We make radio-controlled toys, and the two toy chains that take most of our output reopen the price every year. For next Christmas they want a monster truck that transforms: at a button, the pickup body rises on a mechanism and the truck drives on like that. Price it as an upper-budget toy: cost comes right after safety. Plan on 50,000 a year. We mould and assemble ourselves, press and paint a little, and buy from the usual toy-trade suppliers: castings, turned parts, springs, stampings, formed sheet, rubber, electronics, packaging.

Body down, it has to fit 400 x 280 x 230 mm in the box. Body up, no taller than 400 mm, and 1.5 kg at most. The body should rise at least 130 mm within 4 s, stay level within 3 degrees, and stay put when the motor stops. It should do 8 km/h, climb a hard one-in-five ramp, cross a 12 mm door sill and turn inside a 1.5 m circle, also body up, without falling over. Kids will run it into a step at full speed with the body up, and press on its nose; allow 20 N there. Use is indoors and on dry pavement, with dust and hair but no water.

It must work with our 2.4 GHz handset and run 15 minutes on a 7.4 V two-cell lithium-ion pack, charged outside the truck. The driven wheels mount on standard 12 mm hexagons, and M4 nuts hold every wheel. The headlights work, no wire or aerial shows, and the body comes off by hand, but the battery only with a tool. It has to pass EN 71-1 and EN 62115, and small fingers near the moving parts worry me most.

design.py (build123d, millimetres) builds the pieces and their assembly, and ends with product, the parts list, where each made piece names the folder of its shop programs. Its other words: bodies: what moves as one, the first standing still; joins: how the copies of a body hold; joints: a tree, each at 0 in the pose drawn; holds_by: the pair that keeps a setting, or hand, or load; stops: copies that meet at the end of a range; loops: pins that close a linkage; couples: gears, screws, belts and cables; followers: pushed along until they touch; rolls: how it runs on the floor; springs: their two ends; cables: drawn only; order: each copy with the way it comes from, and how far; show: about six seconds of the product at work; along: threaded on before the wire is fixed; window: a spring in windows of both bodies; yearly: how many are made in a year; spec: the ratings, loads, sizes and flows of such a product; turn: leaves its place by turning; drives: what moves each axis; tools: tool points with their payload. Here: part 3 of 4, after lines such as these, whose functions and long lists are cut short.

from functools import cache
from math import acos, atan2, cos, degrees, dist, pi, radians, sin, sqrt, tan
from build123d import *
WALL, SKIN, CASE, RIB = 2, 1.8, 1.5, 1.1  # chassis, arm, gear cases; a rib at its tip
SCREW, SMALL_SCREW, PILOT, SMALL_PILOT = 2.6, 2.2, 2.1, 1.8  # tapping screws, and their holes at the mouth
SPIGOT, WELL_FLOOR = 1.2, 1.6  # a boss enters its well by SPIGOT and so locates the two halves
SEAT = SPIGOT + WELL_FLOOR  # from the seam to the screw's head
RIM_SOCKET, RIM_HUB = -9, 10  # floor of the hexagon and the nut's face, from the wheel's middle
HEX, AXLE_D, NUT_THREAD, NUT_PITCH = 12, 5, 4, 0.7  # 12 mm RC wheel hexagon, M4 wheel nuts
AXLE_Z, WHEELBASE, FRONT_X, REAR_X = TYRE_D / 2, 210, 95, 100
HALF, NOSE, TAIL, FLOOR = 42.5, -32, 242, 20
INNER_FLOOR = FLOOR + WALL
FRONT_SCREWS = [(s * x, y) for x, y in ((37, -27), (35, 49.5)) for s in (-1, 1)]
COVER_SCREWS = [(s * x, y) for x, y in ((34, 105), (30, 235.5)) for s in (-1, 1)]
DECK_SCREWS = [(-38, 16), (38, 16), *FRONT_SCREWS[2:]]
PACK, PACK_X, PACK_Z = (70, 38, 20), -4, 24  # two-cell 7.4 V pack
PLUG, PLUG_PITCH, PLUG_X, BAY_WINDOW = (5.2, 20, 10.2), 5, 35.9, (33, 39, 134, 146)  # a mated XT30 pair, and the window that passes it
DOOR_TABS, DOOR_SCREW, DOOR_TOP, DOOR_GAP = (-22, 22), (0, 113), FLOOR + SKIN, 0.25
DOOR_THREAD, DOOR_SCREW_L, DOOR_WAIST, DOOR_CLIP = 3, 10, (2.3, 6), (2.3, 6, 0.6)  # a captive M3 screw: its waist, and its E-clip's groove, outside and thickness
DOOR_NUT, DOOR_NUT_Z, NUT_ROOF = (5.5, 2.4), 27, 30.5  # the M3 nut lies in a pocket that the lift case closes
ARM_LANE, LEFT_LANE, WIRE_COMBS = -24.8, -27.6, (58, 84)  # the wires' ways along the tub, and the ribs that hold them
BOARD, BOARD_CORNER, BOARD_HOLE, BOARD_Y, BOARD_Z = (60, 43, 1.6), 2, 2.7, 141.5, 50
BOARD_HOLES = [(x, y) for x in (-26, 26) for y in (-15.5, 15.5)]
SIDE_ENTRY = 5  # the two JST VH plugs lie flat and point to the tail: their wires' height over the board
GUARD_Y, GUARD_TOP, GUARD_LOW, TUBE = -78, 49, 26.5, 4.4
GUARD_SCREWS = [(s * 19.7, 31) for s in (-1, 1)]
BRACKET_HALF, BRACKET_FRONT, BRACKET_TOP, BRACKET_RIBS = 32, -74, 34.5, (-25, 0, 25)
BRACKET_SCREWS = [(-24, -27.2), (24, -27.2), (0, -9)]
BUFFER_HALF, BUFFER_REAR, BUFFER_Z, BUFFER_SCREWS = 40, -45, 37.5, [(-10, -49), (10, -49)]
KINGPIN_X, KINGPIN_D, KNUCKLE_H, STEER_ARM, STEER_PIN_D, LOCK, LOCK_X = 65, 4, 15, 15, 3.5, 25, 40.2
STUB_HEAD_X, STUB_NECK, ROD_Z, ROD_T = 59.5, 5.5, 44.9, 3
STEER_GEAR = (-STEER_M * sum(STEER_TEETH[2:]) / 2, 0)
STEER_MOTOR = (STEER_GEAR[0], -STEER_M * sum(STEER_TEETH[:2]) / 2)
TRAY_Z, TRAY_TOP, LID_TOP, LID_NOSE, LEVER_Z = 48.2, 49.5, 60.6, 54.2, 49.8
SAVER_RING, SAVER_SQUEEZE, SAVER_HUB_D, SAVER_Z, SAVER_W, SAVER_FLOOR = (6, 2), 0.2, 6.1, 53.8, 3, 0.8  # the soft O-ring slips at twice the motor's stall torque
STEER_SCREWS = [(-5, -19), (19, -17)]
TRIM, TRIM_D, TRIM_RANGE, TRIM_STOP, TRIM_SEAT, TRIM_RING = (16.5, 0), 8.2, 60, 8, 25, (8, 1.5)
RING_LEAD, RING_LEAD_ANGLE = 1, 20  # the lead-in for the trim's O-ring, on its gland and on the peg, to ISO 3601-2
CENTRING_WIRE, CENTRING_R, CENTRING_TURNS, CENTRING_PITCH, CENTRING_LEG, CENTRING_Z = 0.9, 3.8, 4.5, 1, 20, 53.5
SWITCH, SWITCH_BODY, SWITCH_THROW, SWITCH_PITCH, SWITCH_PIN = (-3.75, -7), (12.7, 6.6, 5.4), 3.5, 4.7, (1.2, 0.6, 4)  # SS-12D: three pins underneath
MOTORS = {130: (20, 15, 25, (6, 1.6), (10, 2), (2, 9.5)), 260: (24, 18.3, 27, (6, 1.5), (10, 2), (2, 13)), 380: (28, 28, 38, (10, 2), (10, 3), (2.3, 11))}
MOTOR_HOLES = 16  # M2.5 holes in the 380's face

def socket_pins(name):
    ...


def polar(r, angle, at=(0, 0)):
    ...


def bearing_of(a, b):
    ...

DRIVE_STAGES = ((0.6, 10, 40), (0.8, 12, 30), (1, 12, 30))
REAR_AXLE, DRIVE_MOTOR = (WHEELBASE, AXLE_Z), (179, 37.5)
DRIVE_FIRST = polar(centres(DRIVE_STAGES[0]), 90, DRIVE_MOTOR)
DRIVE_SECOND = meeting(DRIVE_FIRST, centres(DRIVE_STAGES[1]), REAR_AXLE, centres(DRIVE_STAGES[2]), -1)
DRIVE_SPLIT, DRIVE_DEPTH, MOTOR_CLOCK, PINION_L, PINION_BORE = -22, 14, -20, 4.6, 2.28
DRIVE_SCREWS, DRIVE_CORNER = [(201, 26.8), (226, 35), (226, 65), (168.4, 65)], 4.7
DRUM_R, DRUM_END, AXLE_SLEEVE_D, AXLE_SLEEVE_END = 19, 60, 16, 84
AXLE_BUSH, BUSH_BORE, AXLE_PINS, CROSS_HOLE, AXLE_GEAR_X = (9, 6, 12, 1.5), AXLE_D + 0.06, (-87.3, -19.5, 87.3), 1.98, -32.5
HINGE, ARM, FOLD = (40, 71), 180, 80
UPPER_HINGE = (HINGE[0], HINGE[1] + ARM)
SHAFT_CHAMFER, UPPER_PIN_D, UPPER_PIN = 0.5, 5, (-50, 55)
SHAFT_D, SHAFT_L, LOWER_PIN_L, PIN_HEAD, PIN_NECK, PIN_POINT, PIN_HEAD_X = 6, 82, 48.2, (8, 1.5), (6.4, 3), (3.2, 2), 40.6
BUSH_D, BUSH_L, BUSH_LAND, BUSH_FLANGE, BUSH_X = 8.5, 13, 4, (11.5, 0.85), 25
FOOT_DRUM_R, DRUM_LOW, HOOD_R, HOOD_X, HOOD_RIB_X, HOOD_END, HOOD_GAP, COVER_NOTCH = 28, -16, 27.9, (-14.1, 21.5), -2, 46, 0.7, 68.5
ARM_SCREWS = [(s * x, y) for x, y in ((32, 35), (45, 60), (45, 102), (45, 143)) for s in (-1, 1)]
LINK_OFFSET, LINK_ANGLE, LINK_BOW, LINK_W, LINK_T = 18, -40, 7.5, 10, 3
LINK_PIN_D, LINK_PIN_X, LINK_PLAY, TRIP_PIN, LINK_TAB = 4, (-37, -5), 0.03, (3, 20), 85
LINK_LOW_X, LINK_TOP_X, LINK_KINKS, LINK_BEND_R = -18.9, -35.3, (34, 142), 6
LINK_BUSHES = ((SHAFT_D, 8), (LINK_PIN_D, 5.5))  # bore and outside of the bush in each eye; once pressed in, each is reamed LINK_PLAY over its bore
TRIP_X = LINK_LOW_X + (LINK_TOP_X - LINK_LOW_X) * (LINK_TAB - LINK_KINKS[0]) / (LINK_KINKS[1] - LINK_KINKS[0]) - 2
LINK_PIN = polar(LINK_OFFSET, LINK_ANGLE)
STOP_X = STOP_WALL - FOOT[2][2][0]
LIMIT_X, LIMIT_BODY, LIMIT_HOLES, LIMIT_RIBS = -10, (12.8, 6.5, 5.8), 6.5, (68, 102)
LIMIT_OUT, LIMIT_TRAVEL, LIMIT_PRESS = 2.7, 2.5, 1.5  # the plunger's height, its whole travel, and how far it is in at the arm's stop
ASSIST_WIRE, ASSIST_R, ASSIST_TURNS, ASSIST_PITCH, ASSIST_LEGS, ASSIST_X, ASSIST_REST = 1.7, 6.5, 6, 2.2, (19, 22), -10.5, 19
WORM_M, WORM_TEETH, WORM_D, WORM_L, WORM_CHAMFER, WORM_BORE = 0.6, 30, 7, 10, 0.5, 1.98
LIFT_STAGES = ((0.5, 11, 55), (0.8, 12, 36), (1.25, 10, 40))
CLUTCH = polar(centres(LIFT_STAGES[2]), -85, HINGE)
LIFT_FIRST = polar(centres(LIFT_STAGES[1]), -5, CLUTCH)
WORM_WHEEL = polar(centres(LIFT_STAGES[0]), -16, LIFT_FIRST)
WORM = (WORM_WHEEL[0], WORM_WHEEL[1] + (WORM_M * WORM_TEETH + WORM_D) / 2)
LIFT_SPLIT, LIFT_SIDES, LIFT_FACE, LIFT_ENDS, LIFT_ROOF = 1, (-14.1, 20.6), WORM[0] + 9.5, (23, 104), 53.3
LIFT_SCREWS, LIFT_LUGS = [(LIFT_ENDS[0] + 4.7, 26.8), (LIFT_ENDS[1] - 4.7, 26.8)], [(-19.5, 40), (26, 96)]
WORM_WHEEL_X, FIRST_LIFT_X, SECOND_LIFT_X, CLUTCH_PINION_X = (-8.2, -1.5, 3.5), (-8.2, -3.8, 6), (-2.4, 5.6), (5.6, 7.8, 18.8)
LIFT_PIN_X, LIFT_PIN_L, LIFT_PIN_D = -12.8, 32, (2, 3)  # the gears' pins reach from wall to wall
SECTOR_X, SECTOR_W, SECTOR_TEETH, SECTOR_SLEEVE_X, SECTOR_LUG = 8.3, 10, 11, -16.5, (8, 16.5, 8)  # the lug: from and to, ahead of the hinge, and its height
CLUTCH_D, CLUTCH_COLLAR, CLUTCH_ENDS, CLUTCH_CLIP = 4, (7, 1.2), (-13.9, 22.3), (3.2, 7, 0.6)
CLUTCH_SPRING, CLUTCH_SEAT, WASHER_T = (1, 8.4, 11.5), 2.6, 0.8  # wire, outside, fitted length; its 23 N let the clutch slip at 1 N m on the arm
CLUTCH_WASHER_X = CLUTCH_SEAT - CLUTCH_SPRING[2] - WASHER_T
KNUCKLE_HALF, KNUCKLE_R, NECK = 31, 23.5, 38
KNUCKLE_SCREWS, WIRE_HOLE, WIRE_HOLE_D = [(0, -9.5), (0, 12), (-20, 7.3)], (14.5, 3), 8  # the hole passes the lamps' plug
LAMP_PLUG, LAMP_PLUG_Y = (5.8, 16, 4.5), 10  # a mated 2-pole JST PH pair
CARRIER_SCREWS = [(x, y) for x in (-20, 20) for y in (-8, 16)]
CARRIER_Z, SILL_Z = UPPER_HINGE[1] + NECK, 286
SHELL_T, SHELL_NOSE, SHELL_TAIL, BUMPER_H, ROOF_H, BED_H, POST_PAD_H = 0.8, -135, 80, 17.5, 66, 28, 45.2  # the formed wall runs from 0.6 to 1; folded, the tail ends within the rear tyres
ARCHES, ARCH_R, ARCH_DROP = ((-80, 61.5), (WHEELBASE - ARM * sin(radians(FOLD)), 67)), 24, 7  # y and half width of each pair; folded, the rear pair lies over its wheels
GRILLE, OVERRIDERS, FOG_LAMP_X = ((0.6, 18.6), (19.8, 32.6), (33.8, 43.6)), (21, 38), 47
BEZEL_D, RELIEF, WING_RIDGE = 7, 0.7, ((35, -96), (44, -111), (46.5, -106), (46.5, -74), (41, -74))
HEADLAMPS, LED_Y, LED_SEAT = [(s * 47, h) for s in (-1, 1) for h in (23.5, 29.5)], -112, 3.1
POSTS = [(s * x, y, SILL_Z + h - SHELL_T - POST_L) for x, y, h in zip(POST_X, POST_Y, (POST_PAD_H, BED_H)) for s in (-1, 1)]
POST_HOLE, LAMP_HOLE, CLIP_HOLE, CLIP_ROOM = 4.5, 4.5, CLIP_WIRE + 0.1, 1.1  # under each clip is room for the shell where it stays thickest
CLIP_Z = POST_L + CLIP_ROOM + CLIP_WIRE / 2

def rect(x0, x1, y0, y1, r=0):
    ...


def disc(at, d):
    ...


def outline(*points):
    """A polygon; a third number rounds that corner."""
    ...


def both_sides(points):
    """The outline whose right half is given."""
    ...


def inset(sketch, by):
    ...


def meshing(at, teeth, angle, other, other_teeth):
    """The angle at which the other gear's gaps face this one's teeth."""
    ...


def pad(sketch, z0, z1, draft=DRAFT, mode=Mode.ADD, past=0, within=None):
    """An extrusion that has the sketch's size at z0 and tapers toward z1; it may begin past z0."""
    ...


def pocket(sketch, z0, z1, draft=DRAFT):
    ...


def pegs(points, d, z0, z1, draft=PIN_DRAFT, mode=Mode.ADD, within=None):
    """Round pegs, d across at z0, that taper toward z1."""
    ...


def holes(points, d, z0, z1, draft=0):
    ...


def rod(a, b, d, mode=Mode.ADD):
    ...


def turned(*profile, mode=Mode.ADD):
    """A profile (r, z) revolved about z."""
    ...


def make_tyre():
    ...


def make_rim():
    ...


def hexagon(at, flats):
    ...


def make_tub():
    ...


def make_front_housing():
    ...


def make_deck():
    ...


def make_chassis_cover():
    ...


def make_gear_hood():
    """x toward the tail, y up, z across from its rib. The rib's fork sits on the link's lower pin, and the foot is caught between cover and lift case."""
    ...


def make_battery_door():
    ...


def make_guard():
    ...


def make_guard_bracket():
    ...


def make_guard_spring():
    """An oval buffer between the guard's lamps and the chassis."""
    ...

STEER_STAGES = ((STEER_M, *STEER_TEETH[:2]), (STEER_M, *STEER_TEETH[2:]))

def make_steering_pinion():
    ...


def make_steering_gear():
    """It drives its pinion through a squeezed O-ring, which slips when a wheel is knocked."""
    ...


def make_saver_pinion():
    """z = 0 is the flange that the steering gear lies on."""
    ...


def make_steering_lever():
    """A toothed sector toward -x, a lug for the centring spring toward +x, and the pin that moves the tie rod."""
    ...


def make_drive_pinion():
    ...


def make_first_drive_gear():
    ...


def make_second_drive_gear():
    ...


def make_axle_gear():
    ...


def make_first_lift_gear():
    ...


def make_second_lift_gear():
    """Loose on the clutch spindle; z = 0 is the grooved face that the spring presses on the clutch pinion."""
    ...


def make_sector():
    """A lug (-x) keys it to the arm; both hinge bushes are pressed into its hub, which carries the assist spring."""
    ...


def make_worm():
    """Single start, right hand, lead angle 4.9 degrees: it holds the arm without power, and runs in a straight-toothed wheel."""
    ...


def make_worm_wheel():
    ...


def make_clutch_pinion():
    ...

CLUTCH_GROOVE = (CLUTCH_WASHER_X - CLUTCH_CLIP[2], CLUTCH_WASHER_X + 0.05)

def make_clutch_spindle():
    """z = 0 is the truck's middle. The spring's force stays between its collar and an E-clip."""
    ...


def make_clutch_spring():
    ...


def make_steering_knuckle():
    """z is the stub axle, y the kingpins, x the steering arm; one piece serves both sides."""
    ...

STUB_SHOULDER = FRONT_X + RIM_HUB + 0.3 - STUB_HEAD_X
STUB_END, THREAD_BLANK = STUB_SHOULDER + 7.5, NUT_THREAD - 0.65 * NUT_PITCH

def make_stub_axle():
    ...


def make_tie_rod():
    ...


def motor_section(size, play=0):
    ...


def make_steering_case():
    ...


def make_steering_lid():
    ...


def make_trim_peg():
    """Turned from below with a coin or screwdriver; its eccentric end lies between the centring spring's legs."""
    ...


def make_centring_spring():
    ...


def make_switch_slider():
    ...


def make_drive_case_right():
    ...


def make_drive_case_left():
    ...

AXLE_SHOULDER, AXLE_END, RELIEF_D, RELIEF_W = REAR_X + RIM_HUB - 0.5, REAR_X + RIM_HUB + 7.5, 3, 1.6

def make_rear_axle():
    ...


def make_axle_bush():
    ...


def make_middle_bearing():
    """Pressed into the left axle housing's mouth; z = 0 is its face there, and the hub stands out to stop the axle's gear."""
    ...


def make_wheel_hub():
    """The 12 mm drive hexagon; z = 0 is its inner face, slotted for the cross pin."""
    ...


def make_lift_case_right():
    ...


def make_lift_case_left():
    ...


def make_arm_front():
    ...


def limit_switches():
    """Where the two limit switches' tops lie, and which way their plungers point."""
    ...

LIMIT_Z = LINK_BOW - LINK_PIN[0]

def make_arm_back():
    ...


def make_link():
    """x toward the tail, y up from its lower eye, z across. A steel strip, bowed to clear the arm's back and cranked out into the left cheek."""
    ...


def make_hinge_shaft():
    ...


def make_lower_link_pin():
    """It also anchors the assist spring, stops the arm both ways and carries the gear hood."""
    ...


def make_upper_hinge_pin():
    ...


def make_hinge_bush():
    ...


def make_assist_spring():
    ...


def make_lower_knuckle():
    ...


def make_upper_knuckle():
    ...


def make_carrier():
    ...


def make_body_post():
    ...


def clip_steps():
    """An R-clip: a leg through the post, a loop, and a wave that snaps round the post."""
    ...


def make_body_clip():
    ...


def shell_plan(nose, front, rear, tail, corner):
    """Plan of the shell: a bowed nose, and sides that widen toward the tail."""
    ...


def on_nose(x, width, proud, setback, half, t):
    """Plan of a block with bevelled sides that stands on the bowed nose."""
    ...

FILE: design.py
def crown(t):
    """Bonnet and belt line: at each y, the heights at the side and in the middle."""
    rows = ((-140, 32.5, 39), (-120, 34.2, 41.8), (-100, 36, 44.2), (-60, 38.5, 46.5), (20, 39, 44.5), (110, 38.5, 42))
    sections = []
    for y, side, middle in rows:
        far = middle - (middle - side) * (70 / 55) ** 2
        with BuildSketch(Plane.XZ.offset(-y)) as s:
            with BuildLine():
                ThreePointArc((-70, far - t), (0, middle - t), (70, far - t))
                Polyline((70, far - t), (70, 0), (-70, 0), (-70, far - t))
            make_face()
        sections.append(s.sketch.face())
    return loft(sections, mode=Mode.PRIVATE)


def shell_body(t, below=0):
    """The pickup's outside (t = 0), or the tool that it is formed over; it reaches below under the sill."""
    base, roof = (50.5, -73, 20, 36), (33.2, -27, 8, ROOF_H)  # the cab: half width, front, rear, height
    waist = shell_plan(SHELL_NOSE + 2.5, 56.3, 60, SHELL_TAIL - 1.5, 12)
    with BuildPart() as upper:
        pad(inset(waist, t), BUMPER_H, 50, 16, past=2)
        add(crown(t), mode=Mode.INTERSECT)
        fillet(upper.faces().sort_by(Axis.Z)[-1].edges(), 2.6 - t)
    with BuildPart() as cab:
        for (half, front, rear, z), (side, ahead, behind, down) in ((base, (1.2, 1.8, 1.1, 0)), (roof, (0.6, 0.3, 0.65, 1))):
            with BuildSketch(Plane.XY.offset(z - t * down)):
                add(rect(-half + t * side, half - t * side, front + t * ahead, rear - t * behind, 3.6 - t))
        loft(ruled=True)
        fillet(cab.edges().group_by(Axis.Z)[-1], 2.2 - t)
        # Windows, sunk in their frames
        at = lambda h, k: base[k] + (roof[k] - base[k]) * (h - base[3]) / (roof[3] - base[3])
        panes = [[(s * (at(h, 0) - 4.2), at(h, 1), h) for s, h in ((-1, 44), (1, 44), (1, ROOF_H - 1.7), (-1, ROOF_H - 1.7))]]
        panes += [[(s * at(h, 0), y, h) for y, h in ((at(46, 1) + 9, 46), (at(46, 2) - 7, 46), (at(62, 2) - 7, 62), (at(62, 1) + 9, 62))] for s in (-1, 1)]
        panes += [[(s * (at(h, 0) - 9), at(h, 2), h) for s, h in ((-1, 50), (1, 50), (1, 62), (-1, 62))]]
        for corners in panes:
            pane = Face(Wire.make_polygon(corners))
            out = pane.normal_at() * (1 if pane.normal_at().Z > 0 else -1)
            frame = Plane(pane.center(), z_dir=out)
            with BuildPart(mode=Mode.PRIVATE) as sunk:
                pad(inset(frame.to_local_coords(pane), -t * 0.4), 0.2 - t, -0.5 - t, 50)
            add(frame * sunk.part, mode=Mode.SUBTRACT)
    with BuildPart() as p:
        pad(inset(shell_plan(SHELL_NOSE - 1, 60.3, 63, SHELL_TAIL + 1, 14), t), 0, BUMPER_H - t, 3, past=below)  # bumpers and sills
        fillet(p.edges().group_by(Axis.Z)[-1], 2 - t)
        add([upper.part, cab.part])
        for s in (-1, 1):
            for x0, x1 in GRILLE:  # six grille blocks
                with BuildPart():
                    pad(inset(shell_plan(SHELL_NOSE + 1.6, 56, 60, 0, 12), t), 19, 37 - 0.0018 * x1 ** 2 - t, 10)
                    extrude(Pos(0, 0, 18) * on_nose(s * (x0 + x1) / 2, x1 - x0, 5, 2.6, 56.3, t), 24, dir=(0, tan(radians(16)), 1), mode=Mode.INTERSECT)
            for x in OVERRIDERS:  # each with a rib that rises above it
                pad(on_nose(s * x, 7, 1.7, -1, 60.3, t), 0, 12.5 - t, 3, past=below)
                pad(on_nose(s * x, 5, 2.3, -1, 60.3, t), 0, 14.8 - t, 3, past=below)
            pad(on_nose(s * FOG_LAMP_X, 6, 0.8, -1, 60.3, t), 0, 15 - t, 3, past=below)  # a fog lamp in its panel; both run down to the sill
            pad(on_nose(s * (FOG_LAMP_X + 1), 4.4, 1.5, -1, 60.3, t), 0, 10.5 - t, 3, past=below)
            with BuildPart():  # a ridge on each wing
                pad(inset(outline(*[(s * x, y) for x, y in WING_RIDGE]), t), 40, 33, -20, past=3)
                add(crown(t - RELIEF - 0.4), mode=Mode.INTERSECT)
        with BuildPart():  # the headlamps' bezels, in pairs that run together
            for at, way in lamp_holes():
                add(Solid.make_cone(BEZEL_D / 2 - t - 0.6, BEZEL_D / 2 - t + 1.2, 6, Plane(Vector(at) - Vector(way) * 3, z_dir=way)))
            pad(inset(waist, t - RELIEF), BUMPER_H, 33.5 - t, 16, Mode.INTERSECT)
        pad(inset(shell_plan(SHELL_NOSE + 1, 57.2, 57.5, -95, 12), t), BUMPER_H - 2, 20.3 - t, 5)  # sill of the grille
        with BuildPart():  # the bumper's raised middle
            pad(inset(shell_plan(SHELL_NOSE + 0.3, 59, 61, 0, 13), t), BUMPER_H - 2, 22 - t, 5)
            pad(rect(-17 + t, 17 - t, SHELL_NOSE - 9, SHELL_NOSE + 12), BUMPER_H - 2, 25, 25, Mode.INTERSECT)
        # Bonnet bulge with its scoop, and seats for the clips
        pad(rect(-18 + t, 18 - t, -106 + t, -45, 6 - t), 42, 47.6 - t, 35)
        pad(rect(-12 + t, 12 - t, -91 + t, -66 - t, 4 - t), 46, 50.6 - t, 35)
        pad(rect(-14.2 + t, 14.2 - t, -87 + t, -69 - t, 3 - t), 46, 49.2 - t, 35)
        pocket(rect(-6 - t, 6 + t, -93, -86.5 + t, 1 + t), 48 - t, 52, -10)  # its mouth
        pegs([at[:2] for at in POSTS[:2]], 15 - 2 * t, 41.5, POST_PAD_H - t, 30)
        pocket(rect(-48 - t, 48 + t, 24 - t, SHELL_TAIL - 12 + t, 7 + t), 47, BED_H - t, 10)  # load bed
        for y, half in ARCHES:  # wheel arches
            with BuildPart():
                with BuildSketch(Plane.XY.offset(-ARCH_DROP)):
                    add(both_sides(((52, y), (52, y + ARCH_R + 9 - t), (half + 2, y + ARCH_R + 3 - t), (half + 2, y))))
                revolve(axis=Axis((0, y, -ARCH_DROP), (1, 0, 0)), revolution_arc=180)
                pad(rect(-half + t, half - t, y - 50, y + 50), 0, 30, 3, Mode.INTERSECT, past=below)
    return p.part


def lamp_holes():
    """Where the four headlamp holes meet the nose, and which way they point."""
    return [((x, SHELL_NOSE + 12.6 + 0.35 * (h - BUMPER_H), h), (-0.45 * x / abs(x), 0.87, -0.2)) for x, h in HEADLAMPS]


def make_shell():
    with BuildPart() as p:
        add(shell_body(0))
        add(shell_body(SHELL_T, below=2), mode=Mode.SUBTRACT)
        for y, _ in ARCHES:
            rod((-80, y, -ARCH_DROP), (80, y, -ARCH_DROP), 2 * ARCH_R, Mode.SUBTRACT)
        holes([at[:2] for at in POSTS], POST_HOLE, 20, 50)
        for at, way in lamp_holes():
            rod(Vector(at) - Vector(way) * 4, Vector(at) + Vector(way) * 4, LAMP_HOLE, Mode.SUBTRACT)
    return p.part


def make_board():
    with BuildPart() as p:
        pad(rect(-BOARD[0] / 2, BOARD[0] / 2, -BOARD[1] / 2, BOARD[1] / 2, BOARD_CORNER), 0, BOARD[2], 0)
        holes(BOARD_HOLES, BOARD_HOLE, 0, BOARD[2])
    return p.part


# ---- Bought parts
def make_screw(d, length):
    head, h = round(1.9 * d, 1), 0.83 * d
    with BuildPart() as p:
        turned((0, -length), (0.1 * d, -length), (d / 2, 0.8 * d - length), (d / 2, 0), (head / 2, 0), (head / 2, 0.58 * h), (head / 3, h), (0, h))
        pocket(rect(-d / 2, d / 2, -0.3, 0.3) + rect(-0.3, 0.3, -d / 2, d / 2), h, h / 2, 0)
    return p.part


def make_motor_screw():
    with BuildPart() as p:
        turned((0, -5), (1, -5), (1.25, -4.7), (1.25, 0), (2.5, 0), (2.5, 1), (1.4, 2.1), (0, 2.1))
    return p.part


def make_dowel(d, length):
    with BuildPart() as p:
        Cylinder(d / 2, length, align=(Align.CENTER, Align.CENTER, Align.MIN))
        chamfer(p.edges().filter_by(GeomType.CIRCLE), d / 10)
    return p.part


def make_link_bush(pin, outside):
    r0, r1, half = (pin + LINK_PLAY) / 2, (outside + 0.03) / 2, LINK_T / 2
    with BuildPart() as p:
        turned((r0, 0.2 - half), (r0 + 0.2, -half), (r1 - 0.15, -half), (r1, 0.4 - half), (r1, half - 0.4), (r1 - 0.15, half), (r0 + 0.2, half), (r0, half - 0.2))
    return p.part


def make_washer():
    with BuildPart() as p:
        turned((2.15, 0), (4.5, 0), (4.5, WASHER_T), (2.15, WASHER_T))
    return p.part


def make_o_ring(bore, cord):
    with BuildPart() as p:
        Torus((bore + cord) / 2, cord / 2)
    return p.part


def make_e_clip(groove, outside, thick):
    """It opens toward -x."""
    with BuildPart() as p:
        pad(disc((0, 0), outside) - disc((0, 0), groove) - rect(-outside, 0, -0.42 * groove, 0.42 * groove), 0, thick, 0)
    return p.part


def make_door_screw():
    r, (waist, length) = DOOR_THREAD / 2, DOOR_WAIST
    with BuildPart() as p:
        turned((0, -DOOR_SCREW_L), (r - 0.3, -DOOR_SCREW_L), (r, 0.3 - DOOR_SCREW_L), (r, -length), (waist / 2, -length), (waist / 2, 0), (2.8, 0), (2.8, 1.3), (1.7, 2.4), (0, 2.4))
        pocket(rect(-r, r, -0.35, 0.35) + rect(-0.35, 0.35, -r, r), 2.4, 1, 0)
    return p.part


def make_door_nut():
    with BuildPart() as p:
        pad(hexagon((0, 0), DOOR_NUT[0]) - disc((0, 0), DOOR_THREAD), 0, DOOR_NUT[1], 0)
    return p.part


def make_wheel_nut():
    with BuildPart() as p:
        with BuildSketch():
            RegularPolygon(3.5, 6, major_radius=False)
        extrude(amount=3.2)
        pegs([(0, 0)], 6.6, 3.2, 5, 15)
        holes([(0, 0)], NUT_THREAD, 0, 5)
    return p.part


# Each motor's two solder tags
TAGS = {130: [(s * 3.5, 8.6, -23) for s in (-1, 1)], 260: [(13, s * 2.5, -24) for s in (-1, 1)], 380: [(0, s * 10, -39.5) for s in (-1, 1)]}


def make_motor(size):
    """The can: its face is at z = 0, and the shaft points up."""
    _, _, length, front, rear, spindle = MOTORS[size]
    with BuildPart() as p:
        pad(motor_section(size), 0, -length, 0)
        pegs([(0, 0)], front[0], 0, front[1], 0)
        pegs([(0, 0)], rear[0], -length, -length - rear[1], 0)
        with Locations(*TAGS[size]):
            Box(*{130: (2, 2.6, 0.5), 260: (3, 2, 0.5), 380: (2.8, 0.5, 4)}[size])
        holes([(0, 0)], spindle[0] + 0.06, -length - rear[1] + 0.8, front[1])
        if size == 380:
            holes([(s * MOTOR_HOLES / 2, 0) for s in (-1, 1)], 2.5, 0, -4.5)
    return p.part


def make_rotor(size):
    _, _, length, _, rear, spindle = MOTORS[size]
    with BuildPart() as p:
        pegs([(0, 0)], spindle[0], -length - rear[1] + 0.9, spindle[1], 0)
    return p.part


def make_main_switch():
    w, d, h = SWITCH_BODY
    with BuildPart() as p:
        pad(rect(-w / 2, w / 2, -d / 2, d / 2), 0, h, 0)
        pocket(rect(-1.5 - SWITCH_THROW / 2, 1.5 + SWITCH_THROW / 2, -1.55, 1.55), h, 2, 0)
        with Locations(*[(k * SWITCH_PITCH, 0) for k in (-1, 0, 1)]):
            Box(*SWITCH_PIN, align=(Align.CENTER, Align.CENTER, Align.MAX))
    return p.part


def make_switch_knob():
    with BuildPart() as p:
        pad(rect(-1.5, 1.5, -1.5, 1.5), 2.05, SWITCH_BODY[2] + 6.7, 0)
    return p.part


def make_limit_switch():
    """The plunger's face is at y = 0."""
    w, h, t = LIMIT_BODY
    with BuildPart() as p:
        pad(rect(-w / 2, w / 2, -h, 0), -t / 2, t / 2, 0)
        holes([(s * LIMIT_HOLES / 2, 1.5 - h) for s in (-1, 1)], 2, -t, t)
        pocket(rect(-2.55, -1.25, -1.4 - LIMIT_TRAVEL, 0), -1.5, 1.5, 0)
        with Locations(*[(k * 5.08, -h - 1.6) for k in (-1, 0, 1)]):
            Box(0.9, 3.6, 0.5)
    return p.part


def make_limit_plunger():
    with BuildPart() as p:
        pad(rect(-2.5, -1.3, -1.4, LIMIT_OUT), -1.45, 1.45, 0)
    return p.part


def make_pack():
    with BuildPart() as p:
        Box(*PACK, align=(Align.CENTER, Align.CENTER, Align.MIN))
        fillet(p.edges().filter_by(Axis.X), 8)
    return p.part


def make_plug(size):
    with BuildPart() as p:
        Box(*size, align=(Align.CENTER, Align.CENTER, Align.MIN))
    return p.part


def make_led():
    with BuildPart() as p:
        turned((0, 0), (1.9, 0), (1.9, 1), (1.5, 1), (1.5, 5.3, 1.4), (0, 5.3))
        with Locations((-1.25, 0, -2), (1.25, 0, -2)):
            Box(0.5, 0.5, 4)
    return p.part


# ---- Places
def side(x, at, angle=0, flip=False):
    """On an axis across the truck through at = (y, z); the piece's z points to the right, or flipped to the left."""
    return Plane((x, *at), x_dir=(0, 1, 0), z_dir=(1, 0, 0)).location * Rot(0, 0, angle) * Rot(180 * flip, 0, 0)


UP = Rot(180, 0, 0)  # a screw driven from below
FORWARD = Rot(90, 0, 0)  # the piece's z points forward
ON_ARM, ON_KNUCKLE = Pos(0, *HINGE) * FORWARD, Pos(0, *UPPER_HINGE)
LOWER_PIN, TOP_PIN = [(y + LINK_PIN[0], z + LINK_PIN[1]) for y, z in (HINGE, UPPER_HINGE)]
FRONT_AXLE, SIDES = (0, AXLE_Z), (-1, 1)
FRONT_TURN, REAR_TURN = 9, 12
WHEELS = [(s, x, at, turn) for x, at, turn in ((FRONT_X, FRONT_AXLE, FRONT_TURN), (REAR_X, REAR_AXLE, REAR_TURN)) for s in SIDES]
MOTOR_AT = {130: Pos(*STEER_MOTOR, TRAY_Z), 260: Pos(LIFT_SPLIT, LIFT_FACE, WORM[1]) * FORWARD, 380: side(DRIVE_SPLIT + DRIVE_DEPTH, DRIVE_MOTOR, MOTOR_CLOCK, True)}
LIMIT_AT = [ON_ARM * Pos(LIMIT_X, top, LIMIT_Z) * Rot(180 * (way < 0), 0, 0) for top, way in limit_switches()]
LED_AT = [Pos(x, LED_Y + 1.5, SILL_Z + h) * FORWARD for x, h in HEADLAMPS]
POST_AT = [Pos(x, y, z) * Rot(0, 0, 0 if y < 0 else 90 * x / abs(x)) for x, y, z in POSTS]  # the front clips' loops point back, the rear ones' inward
CLIP_AT = [at * Pos(0, 0, CLIP_Z) * Rot(0, 0, 90) * Rot(180 * (x > 0), 0, 0) * Pos(-clip_steps()[0], 0, 0) for at, (x, _, _) in zip(POST_AT, POSTS)]
CENTRING_AT = Pos(0, 0, CENTRING_Z) * Rot(0, 0, 180) * Pos(-CENTRING_LEG, -CENTRING_R)
ASSIST_AT = side(ASSIST_X, HINGE, -90) * Pos(-ASSIST_LEGS[1], -ASSIST_R)


def train(angle, *meshes):
    """The angles at which a train of gears stands in mesh; each mesh: wheel's centre, stage, pinion's centre."""
    angles = []
    for wheel, stage, pinion in meshes:
        angles.append(angle := meshing(wheel, stage[2], angle, pinion, stage[1]))
    return angles


DRIVE_MESHES = list(zip((REAR_AXLE, DRIVE_SECOND, DRIVE_FIRST), DRIVE_STAGES[::-1], (DRIVE_SECOND, DRIVE_FIRST, DRIVE_MOTOR)))
LIFT_MESHES = list(zip((HINGE, CLUTCH, LIFT_FIRST), LIFT_STAGES[::-1], (CLUTCH, LIFT_FIRST, WORM_WHEEL)))
STEER_MESHES = list(zip(((0, 0), STEER_GEAR), STEER_STAGES[::-1], (STEER_GEAR, STEER_MOTOR)))
DRIVE_TURNS, LIFT_TURNS, STEER_TURNS = train(REAR_TURN, *DRIVE_MESHES), train(bearing_of(HINGE, CLUTCH) - 180 / LIFT_STAGES[2][2], *LIFT_MESHES), train(180, *STEER_MESHES)

# Screws by the joint that they close
SCREWS = {
    "drive case": [side(DRIVE_SPLIT - SEAT, at, flip=True) for at in DRIVE_SCREWS],
    "lift case": [side(LIFT_SPLIT - SEAT, at, flip=True) for at in LIFT_SCREWS],
    "steering": [Pos(*at, TRAY_Z - SEAT) * UP for at in STEER_SCREWS],
    "lift feet": [Pos(*at, FLOOR + 10) for at in LIFT_LUGS],
    "front housing": [Pos(*at, AXLE_Z - SEAT) * UP for at in FRONT_SCREWS],
    "cover": [Pos(*at, AXLE_Z - SEAT) * UP for at in COVER_SCREWS],
    "knuckle": [ON_KNUCKLE * Pos(*at, SEAT) for at in KNUCKLE_SCREWS],
    "arm": [ON_ARM * Pos(*at, -SEAT) * UP for at in ARM_SCREWS],
    "posts": [Pos(x, y, z - WELL_FLOOR) * UP for x, y, z in POSTS[:2]] + [Pos(x, y, CARRIER_Z) * UP for x, y, _ in POSTS[2:]],
    "carrier": [ON_KNUCKLE * Pos(*at, NECK + SKIN) for at in CARRIER_SCREWS],
    "buffer": [Pos(*at, BUFFER_Z - 2 - SEAT) * UP for at in BUFFER_SCREWS],
    "bracket": [Pos(*at, FLOOR - WALL) * UP for at in BRACKET_SCREWS],
}

if __name__ == "__main__":
    tyre, rim, washer, nut, knuckle, stub = make_tyre(), make_rim(), make_washer(), make_wheel_nut(), make_steering_knuckle(), make_stub_axle()
    screw, small_screw, board_screw, motor_screw = make_screw(SCREW, 8), make_screw(SMALL_SCREW, 8), make_screw(SMALL_SCREW, 6), make_motor_screw()
    steering_pin, cross_pin = make_dowel(2, 12), make_dowel(2, 10)
    axle_bush, hub, hinge_bush, post, clip, led = make_axle_bush(), make_wheel_hub(), make_hinge_bush(), make_body_post(), make_body_clip(), make_led()
    limit_switch, plunger = make_limit_switch(), make_limit_plunger()
    assembly = Compound(children=[
        Location() * make_tub(),  # Tub-1
        Location() * make_front_housing(),  # Front housing-1
        Location() * make_deck(),  # Deck-1
        Location() * make_chassis_cover(),  # Chassis cover-1
        side(HOOD_RIB_X, (0, 0)) * make_gear_hood(),  # Gear hood-1
        Location() * make_battery_door(),  # Battery door-1
        Pos(*DOOR_SCREW, FLOOR) * UP * make_door_screw(),  # Door screw-1
        Pos(*DOOR_SCREW, DOOR_TOP + 0.1) * make_e_clip(*DOOR_CLIP),  # Door screw clip-1
        Pos(*DOOR_SCREW, DOOR_NUT_Z) * make_door_nut(),  # Door nut-1
        Pos(0, GUARD_Y, 0) * FORWARD * make_guard(),  # Guard-1
        Location() * make_guard_bracket(),  # Guard bracket-1
        Location() * make_guard_spring(),  # Guard spring-1
        *[side(s * x, at, turn, True) * tyre for s, x, at, turn in WHEELS],  # Tyre
        *[side(s * x, at, turn, s < 0) * rim for s, x, at, turn in WHEELS],  # Rim
        *[side(s * (x + RIM_HUB + 0.3 * (x == FRONT_X)), at, 0, s < 0) * washer for s, x, at, _ in WHEELS],  # Wheel washer
        *[side(s * (x + RIM_HUB + 0.3 * (x == FRONT_X) + 0.8), at, 0, s < 0) * nut for s, x, at, _ in WHEELS],  # Wheel nut
        *[side(s * KINGPIN_X, FRONT_AXLE, 0, s < 0) * knuckle for s in SIDES],  # Steering knuckle
        *[side(s * STUB_HEAD_X, FRONT_AXLE, 0, s < 0) * stub for s in SIDES],  # Stub axle
        Pos(0, STEER_ARM, ROD_Z) * make_tie_rod(),  # Tie rod-1
        Location() * make_steering_case(),  # Steering case-1
        Location() * make_steering_lid(),  # Steering lid-1
        MOTOR_AT[130] * make_motor(130),  # Steering motor-1
        MOTOR_AT[130] * make_rotor(130),  # Steering rotor-1
        Pos(*STEER_MOTOR, SAVER_Z - 0.7) * Rot(0, 0, STEER_TURNS[1]) * make_steering_pinion(),  # Steering pinion-1
        Pos(*STEER_GEAR, SAVER_Z) * Rot(0, 0, STEER_TURNS[0]) * make_steering_gear(),  # Steering gear-1
        Pos(*STEER_GEAR, SAVER_Z) * Rot(0, 0, STEER_TURNS[0]) * make_saver_pinion(),  # Saver pinion-1
        Pos(*STEER_GEAR, SAVER_Z + SAVER_FLOOR + SAVER_RING[1] / 2) * make_o_ring(*SAVER_RING),  # Saver ring-1
        Pos(0, 0, LEVER_Z) * make_steering_lever(),  # Steering lever-1
        *[Pos(*at, 47) * steering_pin for at in ((0, 0), STEER_GEAR)],  # Steering pin
        CENTRING_AT * make_centring_spring(),  # Centring spring-1
        Pos(*TRIM, 0) * make_trim_peg(),  # Trim peg-1
        Pos(*TRIM, (INNER_FLOOR + TRIM_SEAT - RING_LEAD) / 2) * make_o_ring(*TRIM_RING),  # Trim ring-1
        Pos(*SWITCH, LID_TOP) * make_main_switch(),  # Main switch-1
        Pos(SWITCH[0] + SWITCH_THROW / 2, SWITCH[1], LID_TOP) * make_switch_knob(),  # Switch knob-1
        Pos(SWITCH[0] + SWITCH_THROW / 2, SWITCH[1], LID_TOP + SWITCH_BODY[2] + 0.3) * make_switch_slider(),  # Switch slider-1
        side(DRIVE_SPLIT, (0, 0)) * make_drive_case_right(),  # Right drive case-1
        side(DRIVE_SPLIT, (0, 0)) * make_drive_case_left(),  # Left drive case-1
        MOTOR_AT[380] * make_motor(380),  # Drive motor-1
        MOTOR_AT[380] * make_rotor(380),  # Drive rotor-1
        *[MOTOR_AT[380] * Pos(s * MOTOR_HOLES / 2, 0, WALL) * motor_screw for s in SIDES],  # Motor screw
        side(DRIVE_SPLIT + 4.45, DRIVE_MOTOR, DRIVE_TURNS[2]) * make_drive_pinion(),  # Drive pinion-1
        side(DRIVE_SPLIT + 9, DRIVE_FIRST, DRIVE_TURNS[1], True) * make_first_drive_gear(),  # First drive gear-1
        side(DRIVE_SPLIT + 2, DRIVE_SECOND, DRIVE_TURNS[0], True) * make_second_drive_gear(),  # Second drive gear-1
        side(AXLE_GEAR_X, REAR_AXLE, REAR_TURN) * make_axle_gear(),  # Axle gear-1
        side(DRIVE_SPLIT + DRIVE_DEPTH - 1.2, DRIVE_FIRST, flip=True) * make_dowel(2.5, 20),  # Gear pin-1
        side(DRIVE_SPLIT + DRIVE_DEPTH - 1.2, DRIVE_SECOND, flip=True) * make_dowel(3, 28),  # Drive gear pin-1
        side(0, REAR_AXLE, REAR_TURN) * make_rear_axle(),  # Rear axle-1
        *[side(x, REAR_AXLE, REAR_TURN) * Pos(-5, 0, 0) * Rot(0, 90, 0) * cross_pin for x in AXLE_PINS],  # Cross pin
        *[side(s * AXLE_SLEEVE_END, REAR_AXLE, 0, s < 0) * axle_bush for s in SIDES],  # Axle bush
        side(DRIVE_SPLIT - DRIVE_DEPTH + WALL, REAR_AXLE, flip=True) * make_middle_bearing(),  # Middle bearing-1
        *[side(s * (AXLE_PINS[2] - 1.5), REAR_AXLE, REAR_TURN, s < 0) * hub for s in SIDES],  # Wheel hub
        side(LIFT_SPLIT, (0, 0)) * make_lift_case_right(),  # Right lift case-1
        side(LIFT_SPLIT, (0, 0)) * make_lift_case_left(),  # Left lift case-1
        MOTOR_AT[260] * make_motor(260),  # Lift motor-1
        MOTOR_AT[260] * make_rotor(260),  # Lift rotor-1
        Plane((LIFT_SPLIT, *WORM), x_dir=(0, 0, -1), z_dir=(0, 1, 0)).location * Rot(0, 0, WORM_TEETH * (LIFT_TURNS[2] - 90)) * make_worm(),  # Worm-1
        side(WORM_WHEEL_X[2], WORM_WHEEL, LIFT_TURNS[2], True) * make_worm_wheel(),  # Worm wheel-1
        side(FIRST_LIFT_X[0], LIFT_FIRST, LIFT_TURNS[1]) * make_first_lift_gear(),  # First lift gear-1
        side(LIFT_PIN_X, WORM_WHEEL) * make_dowel(LIFT_PIN_D[0], LIFT_PIN_L),  # Worm wheel pin-1
        side(LIFT_PIN_X, LIFT_FIRST) * make_dowel(LIFT_PIN_D[1], LIFT_PIN_L),  # Lift gear pin-1
        side(SECOND_LIFT_X[1], CLUTCH, LIFT_TURNS[0]) * make_second_lift_gear(),  # Second lift gear-1
        side(CLUTCH_PINION_X[0], CLUTCH, LIFT_TURNS[0]) * make_clutch_pinion(),  # Clutch pinion-1
        side(0, CLUTCH) * make_clutch_spindle(),  # Clutch spindle-1
        side(CLUTCH_WASHER_X + WASHER_T, CLUTCH) * make_clutch_spring(),  # Clutch spring-1
        side(CLUTCH_WASHER_X, CLUTCH) * washer,  # Clutch washer-1
        side(CLUTCH_GROOVE[0], CLUTCH) * make_e_clip(*CLUTCH_CLIP),  # Clutch clip-1
        side(SECTOR_X, HINGE) * make_sector(),  # Sector-1
        side(PIN_HEAD_X, HINGE, flip=True) * make_hinge_shaft(),  # Hinge shaft-1
        *[side(s * BUSH_X, HINGE, 0, s > 0) * hinge_bush for s in SIDES],  # Hinge bush
        ASSIST_AT * make_assist_spring(),  # Assist spring-1
        ON_ARM * make_arm_front(),  # Arm front-1
        ON_ARM * make_arm_back(),  # Arm back-1
        side(0, LOWER_PIN) * make_link(),  # Link-1

        side(LINK_LOW_X, LOWER_PIN) * make_link_bush(*LINK_BUSHES[0]),  # Lower link bush-1
        side(LINK_TOP_X, TOP_PIN) * make_link_bush(*LINK_BUSHES[1]),  # Upper link bush-1
        side(TRIP_X, LOWER_PIN) * Pos(-LINK_BOW, LINK_TAB) * make_dowel(*TRIP_PIN),  # Trip pin-1
        side(-PIN_HEAD_X, LOWER_PIN) * make_lower_link_pin(),  # Lower link pin-1
        side(LINK_PIN_X[0], TOP_PIN) * make_dowel(LINK_PIN_D, LINK_PIN_X[1] - LINK_PIN_X[0]),  # Upper link pin-1
        *[at * limit_switch for at in LIMIT_AT],  # Limit switch
        *[at * Pos(0, -pressed, 0) * plunger for at, pressed in zip(LIMIT_AT, (LIMIT_PRESS, 0))],  # Limit plunger
        side(UPPER_PIN[0], UPPER_HINGE) * make_upper_hinge_pin(),  # Upper hinge pin-1
        ON_KNUCKLE * make_lower_knuckle(),  # Lower knuckle-1
        ON_KNUCKLE * make_upper_knuckle(),  # Upper knuckle-1
        Pos(0, 0, CARRIER_Z) * make_carrier(),  # Carrier-1
        *[at * post for at in POST_AT],  # Body post
        *[at * clip for at in CLIP_AT],  # Body clip
        *[at * led for at in LED_AT],  # LED
        Pos(WIRE_HOLE[0], LAMP_PLUG_Y, CARRIER_Z + SKIN) * make_plug(LAMP_PLUG),  # Lamp plug-1
        Pos(0, 0, SILL_Z) * make_shell(),  # Shell-1
        Pos(0, BOARD_Y, BOARD_Z) * make_board(),  # Board-1
        Pos(PACK_X, BOARD_Y, PACK_Z) * make_pack(),  # Battery pack-1
        Pos(PLUG_X, BOARD_Y, PACK_Z) * make_plug(PLUG),  # Pack plug-1
        *[at * screw for places in SCREWS.values() for at in places],  # Screw
        *[Pos(*at, HINGE[1] + WELL_FLOOR) * small_screw for at in DECK_SCREWS],  # Small screw
        *[Pos(x, BRACKET_FRONT - 2, z) * FORWARD * small_screw for x, z in GUARD_SCREWS],  # Small screw
        *[Pos(x, BOARD_Y + y, BOARD_Z + BOARD[2]) * board_screw for x, y in BOARD_HOLES],  # Board screw
    ])


# ---- The product
def copies(name, *numbers):
    return [f"{name}-{n}" for n in numbers]


def one(*names):
    return [f"{name}-1" for name in names]


def screws(joint):
    order = [name for name, places in SCREWS.items() for _ in places]
    return [f"Screw-{k + 1}" for k, name in enumerate(order) if name == joint]


def made(material, finish, *names, **more):
    return {name: {"folder": name.lower().replace(" ", "_"), "material": material, "finish": finish, **more} for name in names}


def hinge(name, on, at, axis, **more):
    return {"name": name, "type": "hinge", "on": on, "moves": name, "at": list(at), "axis": list(axis), **more}


def put(what, way=None, travel=0):
    return {"put": what, "from": list(way), "travel": travel} if way else {"put": what}


def gear_couples(joints, meshes, pinions, wheels):
    return [{"follows": b, "drive": a, "ratio": -mesh[1][2] / mesh[1][1], "between": one(pinion, wheel)} for a, b, mesh, pinion, wheel in zip(joints, joints[1:], meshes, pinions, wheels)]


def point(place, at=(0, 0, 0)):
    return list((place * Pos(*at)).position)


LEFT, RIGHT, FRONT, BACK, BELOW, ABOVE = (-1, 0, 0), (1, 0, 0), (0, -1, 0), (0, 1, 0), (0, 0, -1), (0, 0, 1)
CROSS = (0, *polar(1, REAR_TURN))
BLACK, RED, WHITE, STEEL = "#1b1c20 plastic", "#d8201c plastic", "#eeeee6 plastic", "zinc steel"
MOTOR_NAMES = {130: "brushed DC motor 130, 7.4 V 0.3 A, 0.5 A stalled, 8000 rpm, knurled shaft, with 100 nF suppressor", 260: "brushed DC motor 260, 7.4 V 0.5 A, 8000 rpm, with 100 nF suppressor", 380: "brushed DC motor 380, 7.4 V 2.5 A, 12000 rpm, with 100 nF suppressor"}
MAIN_SWITCH, LIMIT_SWITCH = "slide switch SS-12D, 6 A 12 V", "long-stroke subminiature micro switch, 0.1 A 30 V, switching at 0.5 of 2.5 mm"

THICK, THIN, FINE = 1.6, 1.2, 1  # 20, 24 and 26 AWG
PLUS, MINUS, SIGNAL = "#c81e1e rubber", "black rubber", "#e6c21e rubber"


def wire(d, finish, *route):
    """Straight runs with rounded corners; a body's name among the points says what carries those that follow."""
    body, marks, through = "chassis", [], []
    for item in route:
        if isinstance(item, str):
            body = item
        else:
            marks.append((body, Vector(item)))
    runs = [b - a for (_, a), (_, b) in zip(marks, marks[1:])]
    shares = [run.length / (1 if k in (0, len(runs) - 1) else 2) for k, run in enumerate(runs)]
    through.append((*marks[0], runs[0]))
    for k, (body, corner) in enumerate(marks[1:-1]):
        reach = min(max(3.3 * d * tan(radians(runs[k].get_angle(runs[k + 1]) / 2)), 1.5), shares[k] - 0.05, shares[k + 1] - 0.05)
        through += [(body, corner - runs[k].normalized() * reach, runs[k]), (body, corner + runs[k + 1].normalized() * reach, runs[k + 1])]
    through.append((*marks[-1], runs[-1]))
    return {"d": d, "finish": finish, "through": [[body, [round(v, 2) for v in at], [round(v, 3) for v in way.normalized()]] for body, at, way in through]}


def into(socket, pin, z):
    """The last two points of a wire that comes down from z into a socket on the board."""
    x, y = socket_pins(socket)[pin]
    return (x, BOARD_Y + y, z), (x, BOARD_Y + y, BOARD_Z + BOARD[2])


def from_behind(socket, pin, y, z):
    """The last points of a wire that comes down from z at y, behind the board, and forward into a side-entry socket."""
    x, pin_y = socket_pins(socket)[pin]
    top = BOARD_Z + BOARD[2]
    return (x, y, z), (x, y, top + SIDE_ENTRY), (x, BOARD_Y + pin_y, top + SIDE_ENTRY), (x, BOARD_Y + pin_y, top)


def on_arm(x, along, forward):
    return x, HINGE[0] - forward, HINGE[1] + along


def arm_wire(pin, finish, *route):
    """From the board through the combs on the tub's left, and past the lower hinge in a slack bow in front of its bush."""
    x, z, y = STOP_X + 1.4 + 1.15 * pin, 34 + 1.2 * pin, 116.4 - 1.1 * pin
    top = into("arm", pin, 58.4 + 0.7 * pin)[::-1]
    return wire(FINE, finish, *top, (top[1][0] - 4, y, top[1][2]), (ARM_LANE, y, top[1][2]), (ARM_LANE, y, z), (ARM_LANE, 42, z), (x, 22, z), (x, 22, 50), (x, 33, 52), (x, 33, 62),
                "arm", on_arm(x, 4, 13), on_arm(x, 32, 4), *route)


def lamp_lead(led, pole):
    return point(LED_AT[led], (pole * 1.25, 0, -3.8))


def behind(led, pole, by):
    x, y, z = lamp_lead(led, pole)
    return x, y + by, z


def lamp_wire(pin, finish, pole):
    """Up the right cheek, into the knuckle beside the upper hinge, and to the plug on the carrier."""
    s = 0.6 * pole
    x, z = WIRE_HOLE[0] + pole, CARRIER_Z + SKIN + LAMP_PLUG[2] / 2
    return arm_wire(pin, finish, on_arm(4 + s, 60, 4), on_arm(4 + s, 110, 4), on_arm(36.8 + s, 135, 4), on_arm(36.8 + s, 158, 6 + s), on_arm(37.5, 168, -13 + s),
                    "body", (37.5, UPPER_HINGE[0] + 8, UPPER_HINGE[1] + s), (x, UPPER_HINGE[0] + 8, UPPER_HINGE[1] + s), (x, UPPER_HINGE[0] + WIRE_HOLE[1], UPPER_HINGE[1] + 20), (x, UPPER_HINGE[0] + WIRE_HOLE[1], z + 1),
                    (x, LAMP_PLUG_Y + LAMP_PLUG[1] / 2 + 6, z), (x, LAMP_PLUG_Y + LAMP_PLUG[1] / 2, z))


def carrier_wire(finish, led, pole):
    x, z = WIRE_HOLE[0] + pole, CARRIER_Z + SKIN + LAMP_PLUG[2] / 2
    return wire(FINE, finish, "body", (x, LAMP_PLUG_Y - LAMP_PLUG[1] / 2, z), (x, -50, z), (x, -80, CARRIER_Z + 18), behind(led, pole, 12), lamp_lead(led, pole))


def limit_tag(switch, tag, beyond=0):
    return point(LIMIT_AT[switch], (tag * 5.08, -LIMIT_BODY[1] - 3.2 - beyond, 0))


MOTOR_TAGS = {size: [point(MOTOR_AT[size], tag) for tag in tags] for size, tags in TAGS.items()}
PACK_END, PLUG_Z = PACK_X + PACK[0] / 2, PACK_Z + PLUG[2] / 2

# Supply: 7.4 V, 4 A (7.3 A peak, cut off at 10 A by the pack's protection board), by its keyed plug to J1.1 and J1.2; a 4 A resettable fuse and the main switch on J1.3 and J1.4 lie in the plus lead.
#   The pack's and the switch's leads are one harness with a 4-pole plug, and the drive motor's plug has 2 poles, so they can't change places.
#   The main switch is also the stop: it cuts all drives. 3.3 V, 50 mA from the board's regulator feeds the radio controller, which stops the motors when the signal or the pack fails.
# Drive motor, 2.5 A, 6 A stalled: a MOSFET bridge whose diagonals are switched apart, with a pause before reversing; J3, 20 AWG.
#   The controller reads a 20 milliohm shunt and cuts a stall after 0.5 s; a 2.6 A resettable fuse in the motor's lead backs it.
# Steering motor: DRV8231 with a 0.68 ohm shunt, 0.49 A for 0.3 s and then 0.29 A on lock; J4, 24 AWG. Lift motor, 0.5 A: DRV8231, whose 0.43 ohm shunt limits it to 0.77 A; J6, 24 AWG.
# Arm harness on J5, 26 AWG: the two limit switches with their common, to a resistor ladder on one input; the lamps, two strings of two LEDs, 30 mA from a transistor, by a plug on the carrier.
#   A limit switch opens 4 degrees before the stop, and the controller brakes at once. If none opens within 5 s, it backs the arm off.
# Each lead ends in a keyed JST plug; it is drawn without it, down to its socket's pin. The pack's balance lead lies tucked in the bay, and is not drawn
CABLES = [
    *[cable for k, finish in enumerate((PLUS, MINUS)) for cable in (
        wire(THICK, finish, (PACK_END, 125.5 - 1.8 * k, 39.5 - 2 * k), (PLUG_X, 125.5 - 1.8 * k, 39.5 - 2 * k), (PLUG_X, 125.5 - 1.8 * k, PLUG_Z + PLUG_PITCH * (0.5 - k)), (PLUG_X, BOARD_Y - PLUG[1] / 2, PLUG_Z + PLUG_PITCH * (0.5 - k))),
        # A loop in the bay lets the mated plug come 30 mm out with the pack
        wire(THICK, finish, (PLUG_X - 0.2, BOARD_Y + PLUG[1] / 2, PLUG_Z + PLUG_PITCH * (0.5 - k)), (PLUG_X - 0.2, 157.8 + 1.8 * k, PLUG_Z + PLUG_PITCH * (0.5 - k)), (PLUG_X - 0.2, 157.8 + 1.8 * k, 39.5 + 1.8 * k), (PLUG_X - 0.2, 135.6 + 1.8 * k, 39.5 + 1.8 * k),
             (PLUG_X - 0.2, 135.6 + 1.8 * k, 62 - 1.8 * k), (PLUG_X - 0.2, 165, 68.5 - 1.8 * k), *from_behind("supply", 3 - k, 177 - 2 * k, 68.5 - 1.8 * k)),
        wire(THICK, PLUS, (SWITCH[0] - SWITCH_PITCH * k, SWITCH[1] - 0.3, LID_TOP - 2.8), (SWITCH[0] - SWITCH_PITCH * k, SWITCH[1] - 3.5, LID_TOP - 2.8), (SWITCH[0] - SWITCH_PITCH * k, -15, LID_TOP + 1), (SWITCH[0] - SWITCH_PITCH * k, -19.6 + 1.8 * k, LID_TOP + 1),
             (LEFT_LANE - 1.8 + 1.8 * k, -19.6 + 1.8 * k, LID_TOP + 1), (LEFT_LANE - 1.8 + 1.8 * k, 22.5 - 1.8 * k, LID_TOP + 2), (LEFT_LANE, 22.5 - 1.8 * k, 39 - 1.8 * k), (LEFT_LANE, 109, 39 - 1.8 * k),
             (-33 - 1.8 * k, 116.5, 39 - 1.8 * k), (-33 - 1.8 * k, 116.5, 58), (-33 - 1.8 * k, 149 + 1.8 * k, 66), (-8, 149 + 1.8 * k, 67.5), *from_behind("supply", k, 177, 69)),
        wire(THICK, finish, MOTOR_TAGS[380][k], (38, *MOTOR_TAGS[380][k][1:]), (38, 180 + 4 * k, 64 + 2 * k), (12, 186, 64 + 2 * k), *from_behind("drive", k, 180 + 2 * k, 64 + 2 * k)),
        wire(THIN, finish, MOTOR_TAGS[130][k], (MOTOR_TAGS[130][k][0], 6, MOTOR_TAGS[130][k][2]), (LEFT_LANE, 24, 34.8 - 1.4 * k), (LEFT_LANE, 117 + 1.4 * k, 34.8 - 1.4 * k), (LEFT_LANE, 117 + 1.4 * k, 62.4 - 1.3 * k), *into("steering", 1 - k, 63 - 1.3 * k)),
        wire(THIN, finish, MOTOR_TAGS[260][k], (24 + 1.4 * k, *MOTOR_TAGS[260][k][1:]), (24 + 1.4 * k, MOTOR_TAGS[260][k][1], 57.5), (17 + 2 * k, 117, 62.3), *into("lift", k, 63)))],
    arm_wire(0, SIGNAL, on_arm(-8, 45, 2), limit_tag(0, 1, 8), limit_tag(0, 1)),
    arm_wire(1, MINUS, on_arm(-15, 45, 2), limit_tag(0, -1, 8), limit_tag(0, -1)),
    arm_wire(2, SIGNAL, on_arm(1.5, 60, 4), on_arm(1.5, 118, 4), limit_tag(1, 1, 10), limit_tag(1, 1)),
    wire(FINE, MINUS, "arm", limit_tag(0, -1), on_arm(LIMIT_X - 5.08, 62, 2), on_arm(LIMIT_X - 5.08, 108, 2), limit_tag(1, -1)),
    lamp_wire(3, MINUS, -1),
    lamp_wire(4, PLUS, 1),
    carrier_wire(MINUS, 3, -1),
    carrier_wire(PLUS, 2, 1),
    *[wire(FINE, SIGNAL, "body", lamp_lead(low, -1), behind(low, -1, 4), behind(low + 1, 1, 4), lamp_lead(low + 1, 1)) for low in (0, 2)],
    *[wire(FINE, finish, "body", lamp_lead(led + 2, pole), behind(led + 2, pole, 16), behind(led, pole, 16), lamp_lead(led, pole)) for finish, led, pole in ((PLUS, 0, 1), (MINUS, 1, -1))],
]

product = {
    "name": "Radio-controlled monster truck",
    "yearly": 50000,
    "pieces": {
        **made("ABS", BLACK, "Tub", "Front housing", "Deck", "Chassis cover", "Gear hood", "Battery door", "Steering case", "Steering lid", "Right drive case", "Left drive case", "Right lift case", "Left lift case", "Arm front", "Arm back", "Lower knuckle", "Upper knuckle", "Carrier", "Switch slider"),
        **made("ABS", RED, "Rim"),
        **made("PVC", RED, "Shell"),
        **made("PP", BLACK, "Guard", "Guard bracket", "Guard spring"),
        **made("TPE", "black rubber", "Tyre"),
        **made("PA6", BLACK, "Steering knuckle", "Tie rod", "Wheel hub", "Sector", "Body post"),
        **made("PA6", WHITE, "Steering gear", "Saver pinion", "Second drive gear", "Worm wheel", "Second lift gear"),
        **made("structural steel S355", STEEL, "Link"),
        **made("acetal (POM)", WHITE, "Steering pinion", "Steering lever", "First drive gear", "Axle gear", "First lift gear", "Clutch pinion"),
        **made("acetal (POM)", BLACK, "Trim peg", "Hinge bush", "Middle bearing"),
        **made("brass C360", "brass", "Worm", "Drive pinion"),
        **made("sintered bronze", "bronze", "Axle bush"),
        **made("cold-heading steel C10C", STEEL, "Clutch spindle", "Hinge shaft", "Lower link pin", "Upper hinge pin"),
        **made("spring steel", "blackened steel", "Assist spring", "Clutch spring", "Centring spring"),
        **made("spring steel", "blackened steel", "Body clip", flexible=True),
        **made("cold-heading steel C10C", STEEL, "Stub axle", threads=[{"male": True, "d": NUT_THREAD, "pitch": NUT_PITCH, "from": [0, 0, STUB_SHOULDER + NUT_PITCH], "to": [0, 0, STUB_END]}]),
        **made("steel C45", STEEL, "Rear axle", threads=[{"male": True, "d": NUT_THREAD, "pitch": NUT_PITCH, "from": [0, 0, s * (AXLE_SHOULDER + RELIEF_W)], "to": [0, 0, s * AXLE_END]} for s in SIDES]),
        **made("FR4", "green plastic", "Board"),
        "Steering motor": {"bought": MOTOR_NAMES[130], "finish": STEEL, "material": "steel", "grams": 17},
        "Steering rotor": {"bought": MOTOR_NAMES[130], "finish": "steel", "material": "steel", "grams": 0.9},
        "Lift motor": {"bought": MOTOR_NAMES[260], "finish": STEEL, "material": "steel", "grams": 28},
        "Lift rotor": {"bought": MOTOR_NAMES[260], "finish": "steel", "material": "steel", "grams": 1},
        "Drive motor": {"bought": MOTOR_NAMES[380], "finish": STEEL, "material": "steel", "grams": 69, "threads": [{"male": False, "d": 2.5, "pitch": 0.45, "from": [s * MOTOR_HOLES / 2, 0, 0], "to": [s * MOTOR_HOLES / 2, 0, -4.5]} for s in SIDES]},
        "Drive rotor": {"bought": MOTOR_NAMES[380], "finish": "steel", "material": "steel", "grams": 1.7},
        "Main switch": {"bought": MAIN_SWITCH, "finish": STEEL, "material": "steel", "grams": 1.2},
        "Switch knob": {"bought": MAIN_SWITCH, "finish": BLACK, "material": "PA6", "grams": 0.2},
        "Limit switch": {"bought": LIMIT_SWITCH, "finish": BLACK, "material": "PBT-GF30", "grams": 0.5},
        "Limit plunger": {"bought": LIMIT_SWITCH, "finish": RED, "material": "acetal (POM)", "grams": 0.05},
        "Battery pack": {"bought": "Li-ion battery pack 2S 7.4 V 1100 mAh 10 A, with protection board and thermistor, and a JST XH balance lead for its charger", "finish": "#2458b8 plastic", "material": "PVC", "grams": 68},
        "Pack plug": {"bought": "keyed 2-pole plug and socket XT30, 15 A", "finish": WHITE, "material": "PA6", "grams": 2},
        "Lamp plug": {"bought": "keyed 2-pole plug and socket JST PH, 2 A", "finish": WHITE, "material": "PA6", "grams": 0.3},
        "LED": {"bought": "LED 3", "finish": "clear"},
        "Screw": {"bought": "TAPPING 2.6x8"},
        "Small screw": {"bought": "TAPPING 2.2x8"},
        "Board screw": {"bought": "TAPPING 2.2x6"},
        "Motor screw": {"bought": "ISO7045 M2.5x5"},
        "Door screw": {"bought": "captive pan head screw M3x10 with a 2.3 waist", "finish": STEEL, "material": "steel", "grams": 0.8, "threads": [{"male": True, "d": DOOR_THREAD, "pitch": 0.5, "from": [0, 0, -DOOR_WAIST[1]], "to": [0, 0, -DOOR_SCREW_L]}]},
        "Door screw clip": {"bought": "DIN6799 2.3"},
        "Door nut": {"bought": "ISO4032 M3"},
        "Clutch clip": {"bought": "DIN6799 3.2"},
        "Clutch washer": {"bought": "ISO7089 M4"},
        "Saver ring": {"bought": "ORING 6x2"},  # NBR, 50 Shore A
        "Trim ring": {"bought": "ORING 8x1.5"},
        "Wheel washer": {"bought": "ISO7089 M4"},
        "Wheel nut": {"bought": "ISO10511 M4"},  # tightened to 0.5 N m
        "Steering pin": {"bought": "ISO2338 2x12"},
        "Cross pin": {"bought": "ISO2338 2x10"},
        "Gear pin": {"bought": "ISO2338 2.5x20"},
        "Drive gear pin": {"bought": "ISO2338 3x28"},
        "Lift gear pin": {"bought": "ISO2338 3x32"},
        "Worm wheel pin": {"bought": "ISO2338 2x32"},
        "Trip pin": {"bought": "ISO2338 3x20"},
        "Lower link bush": {"bought": "wrapped bronze plain bush ISO 3547 6x8x3", "finish": "bronze", "material": "phosphor bronze", "grams": 0.5},
        "Upper link bush": {"bought": "wrapped bronze plain bush ISO 3547 4x5.5x3", "finish": "bronze", "material": "phosphor bronze", "grams": 0.3},
        "Upper link pin": {"bought": "hardened dowel pin ISO 8734 4x32", "finish": "steel", "material": "steel", "grams": 3.1},
    },
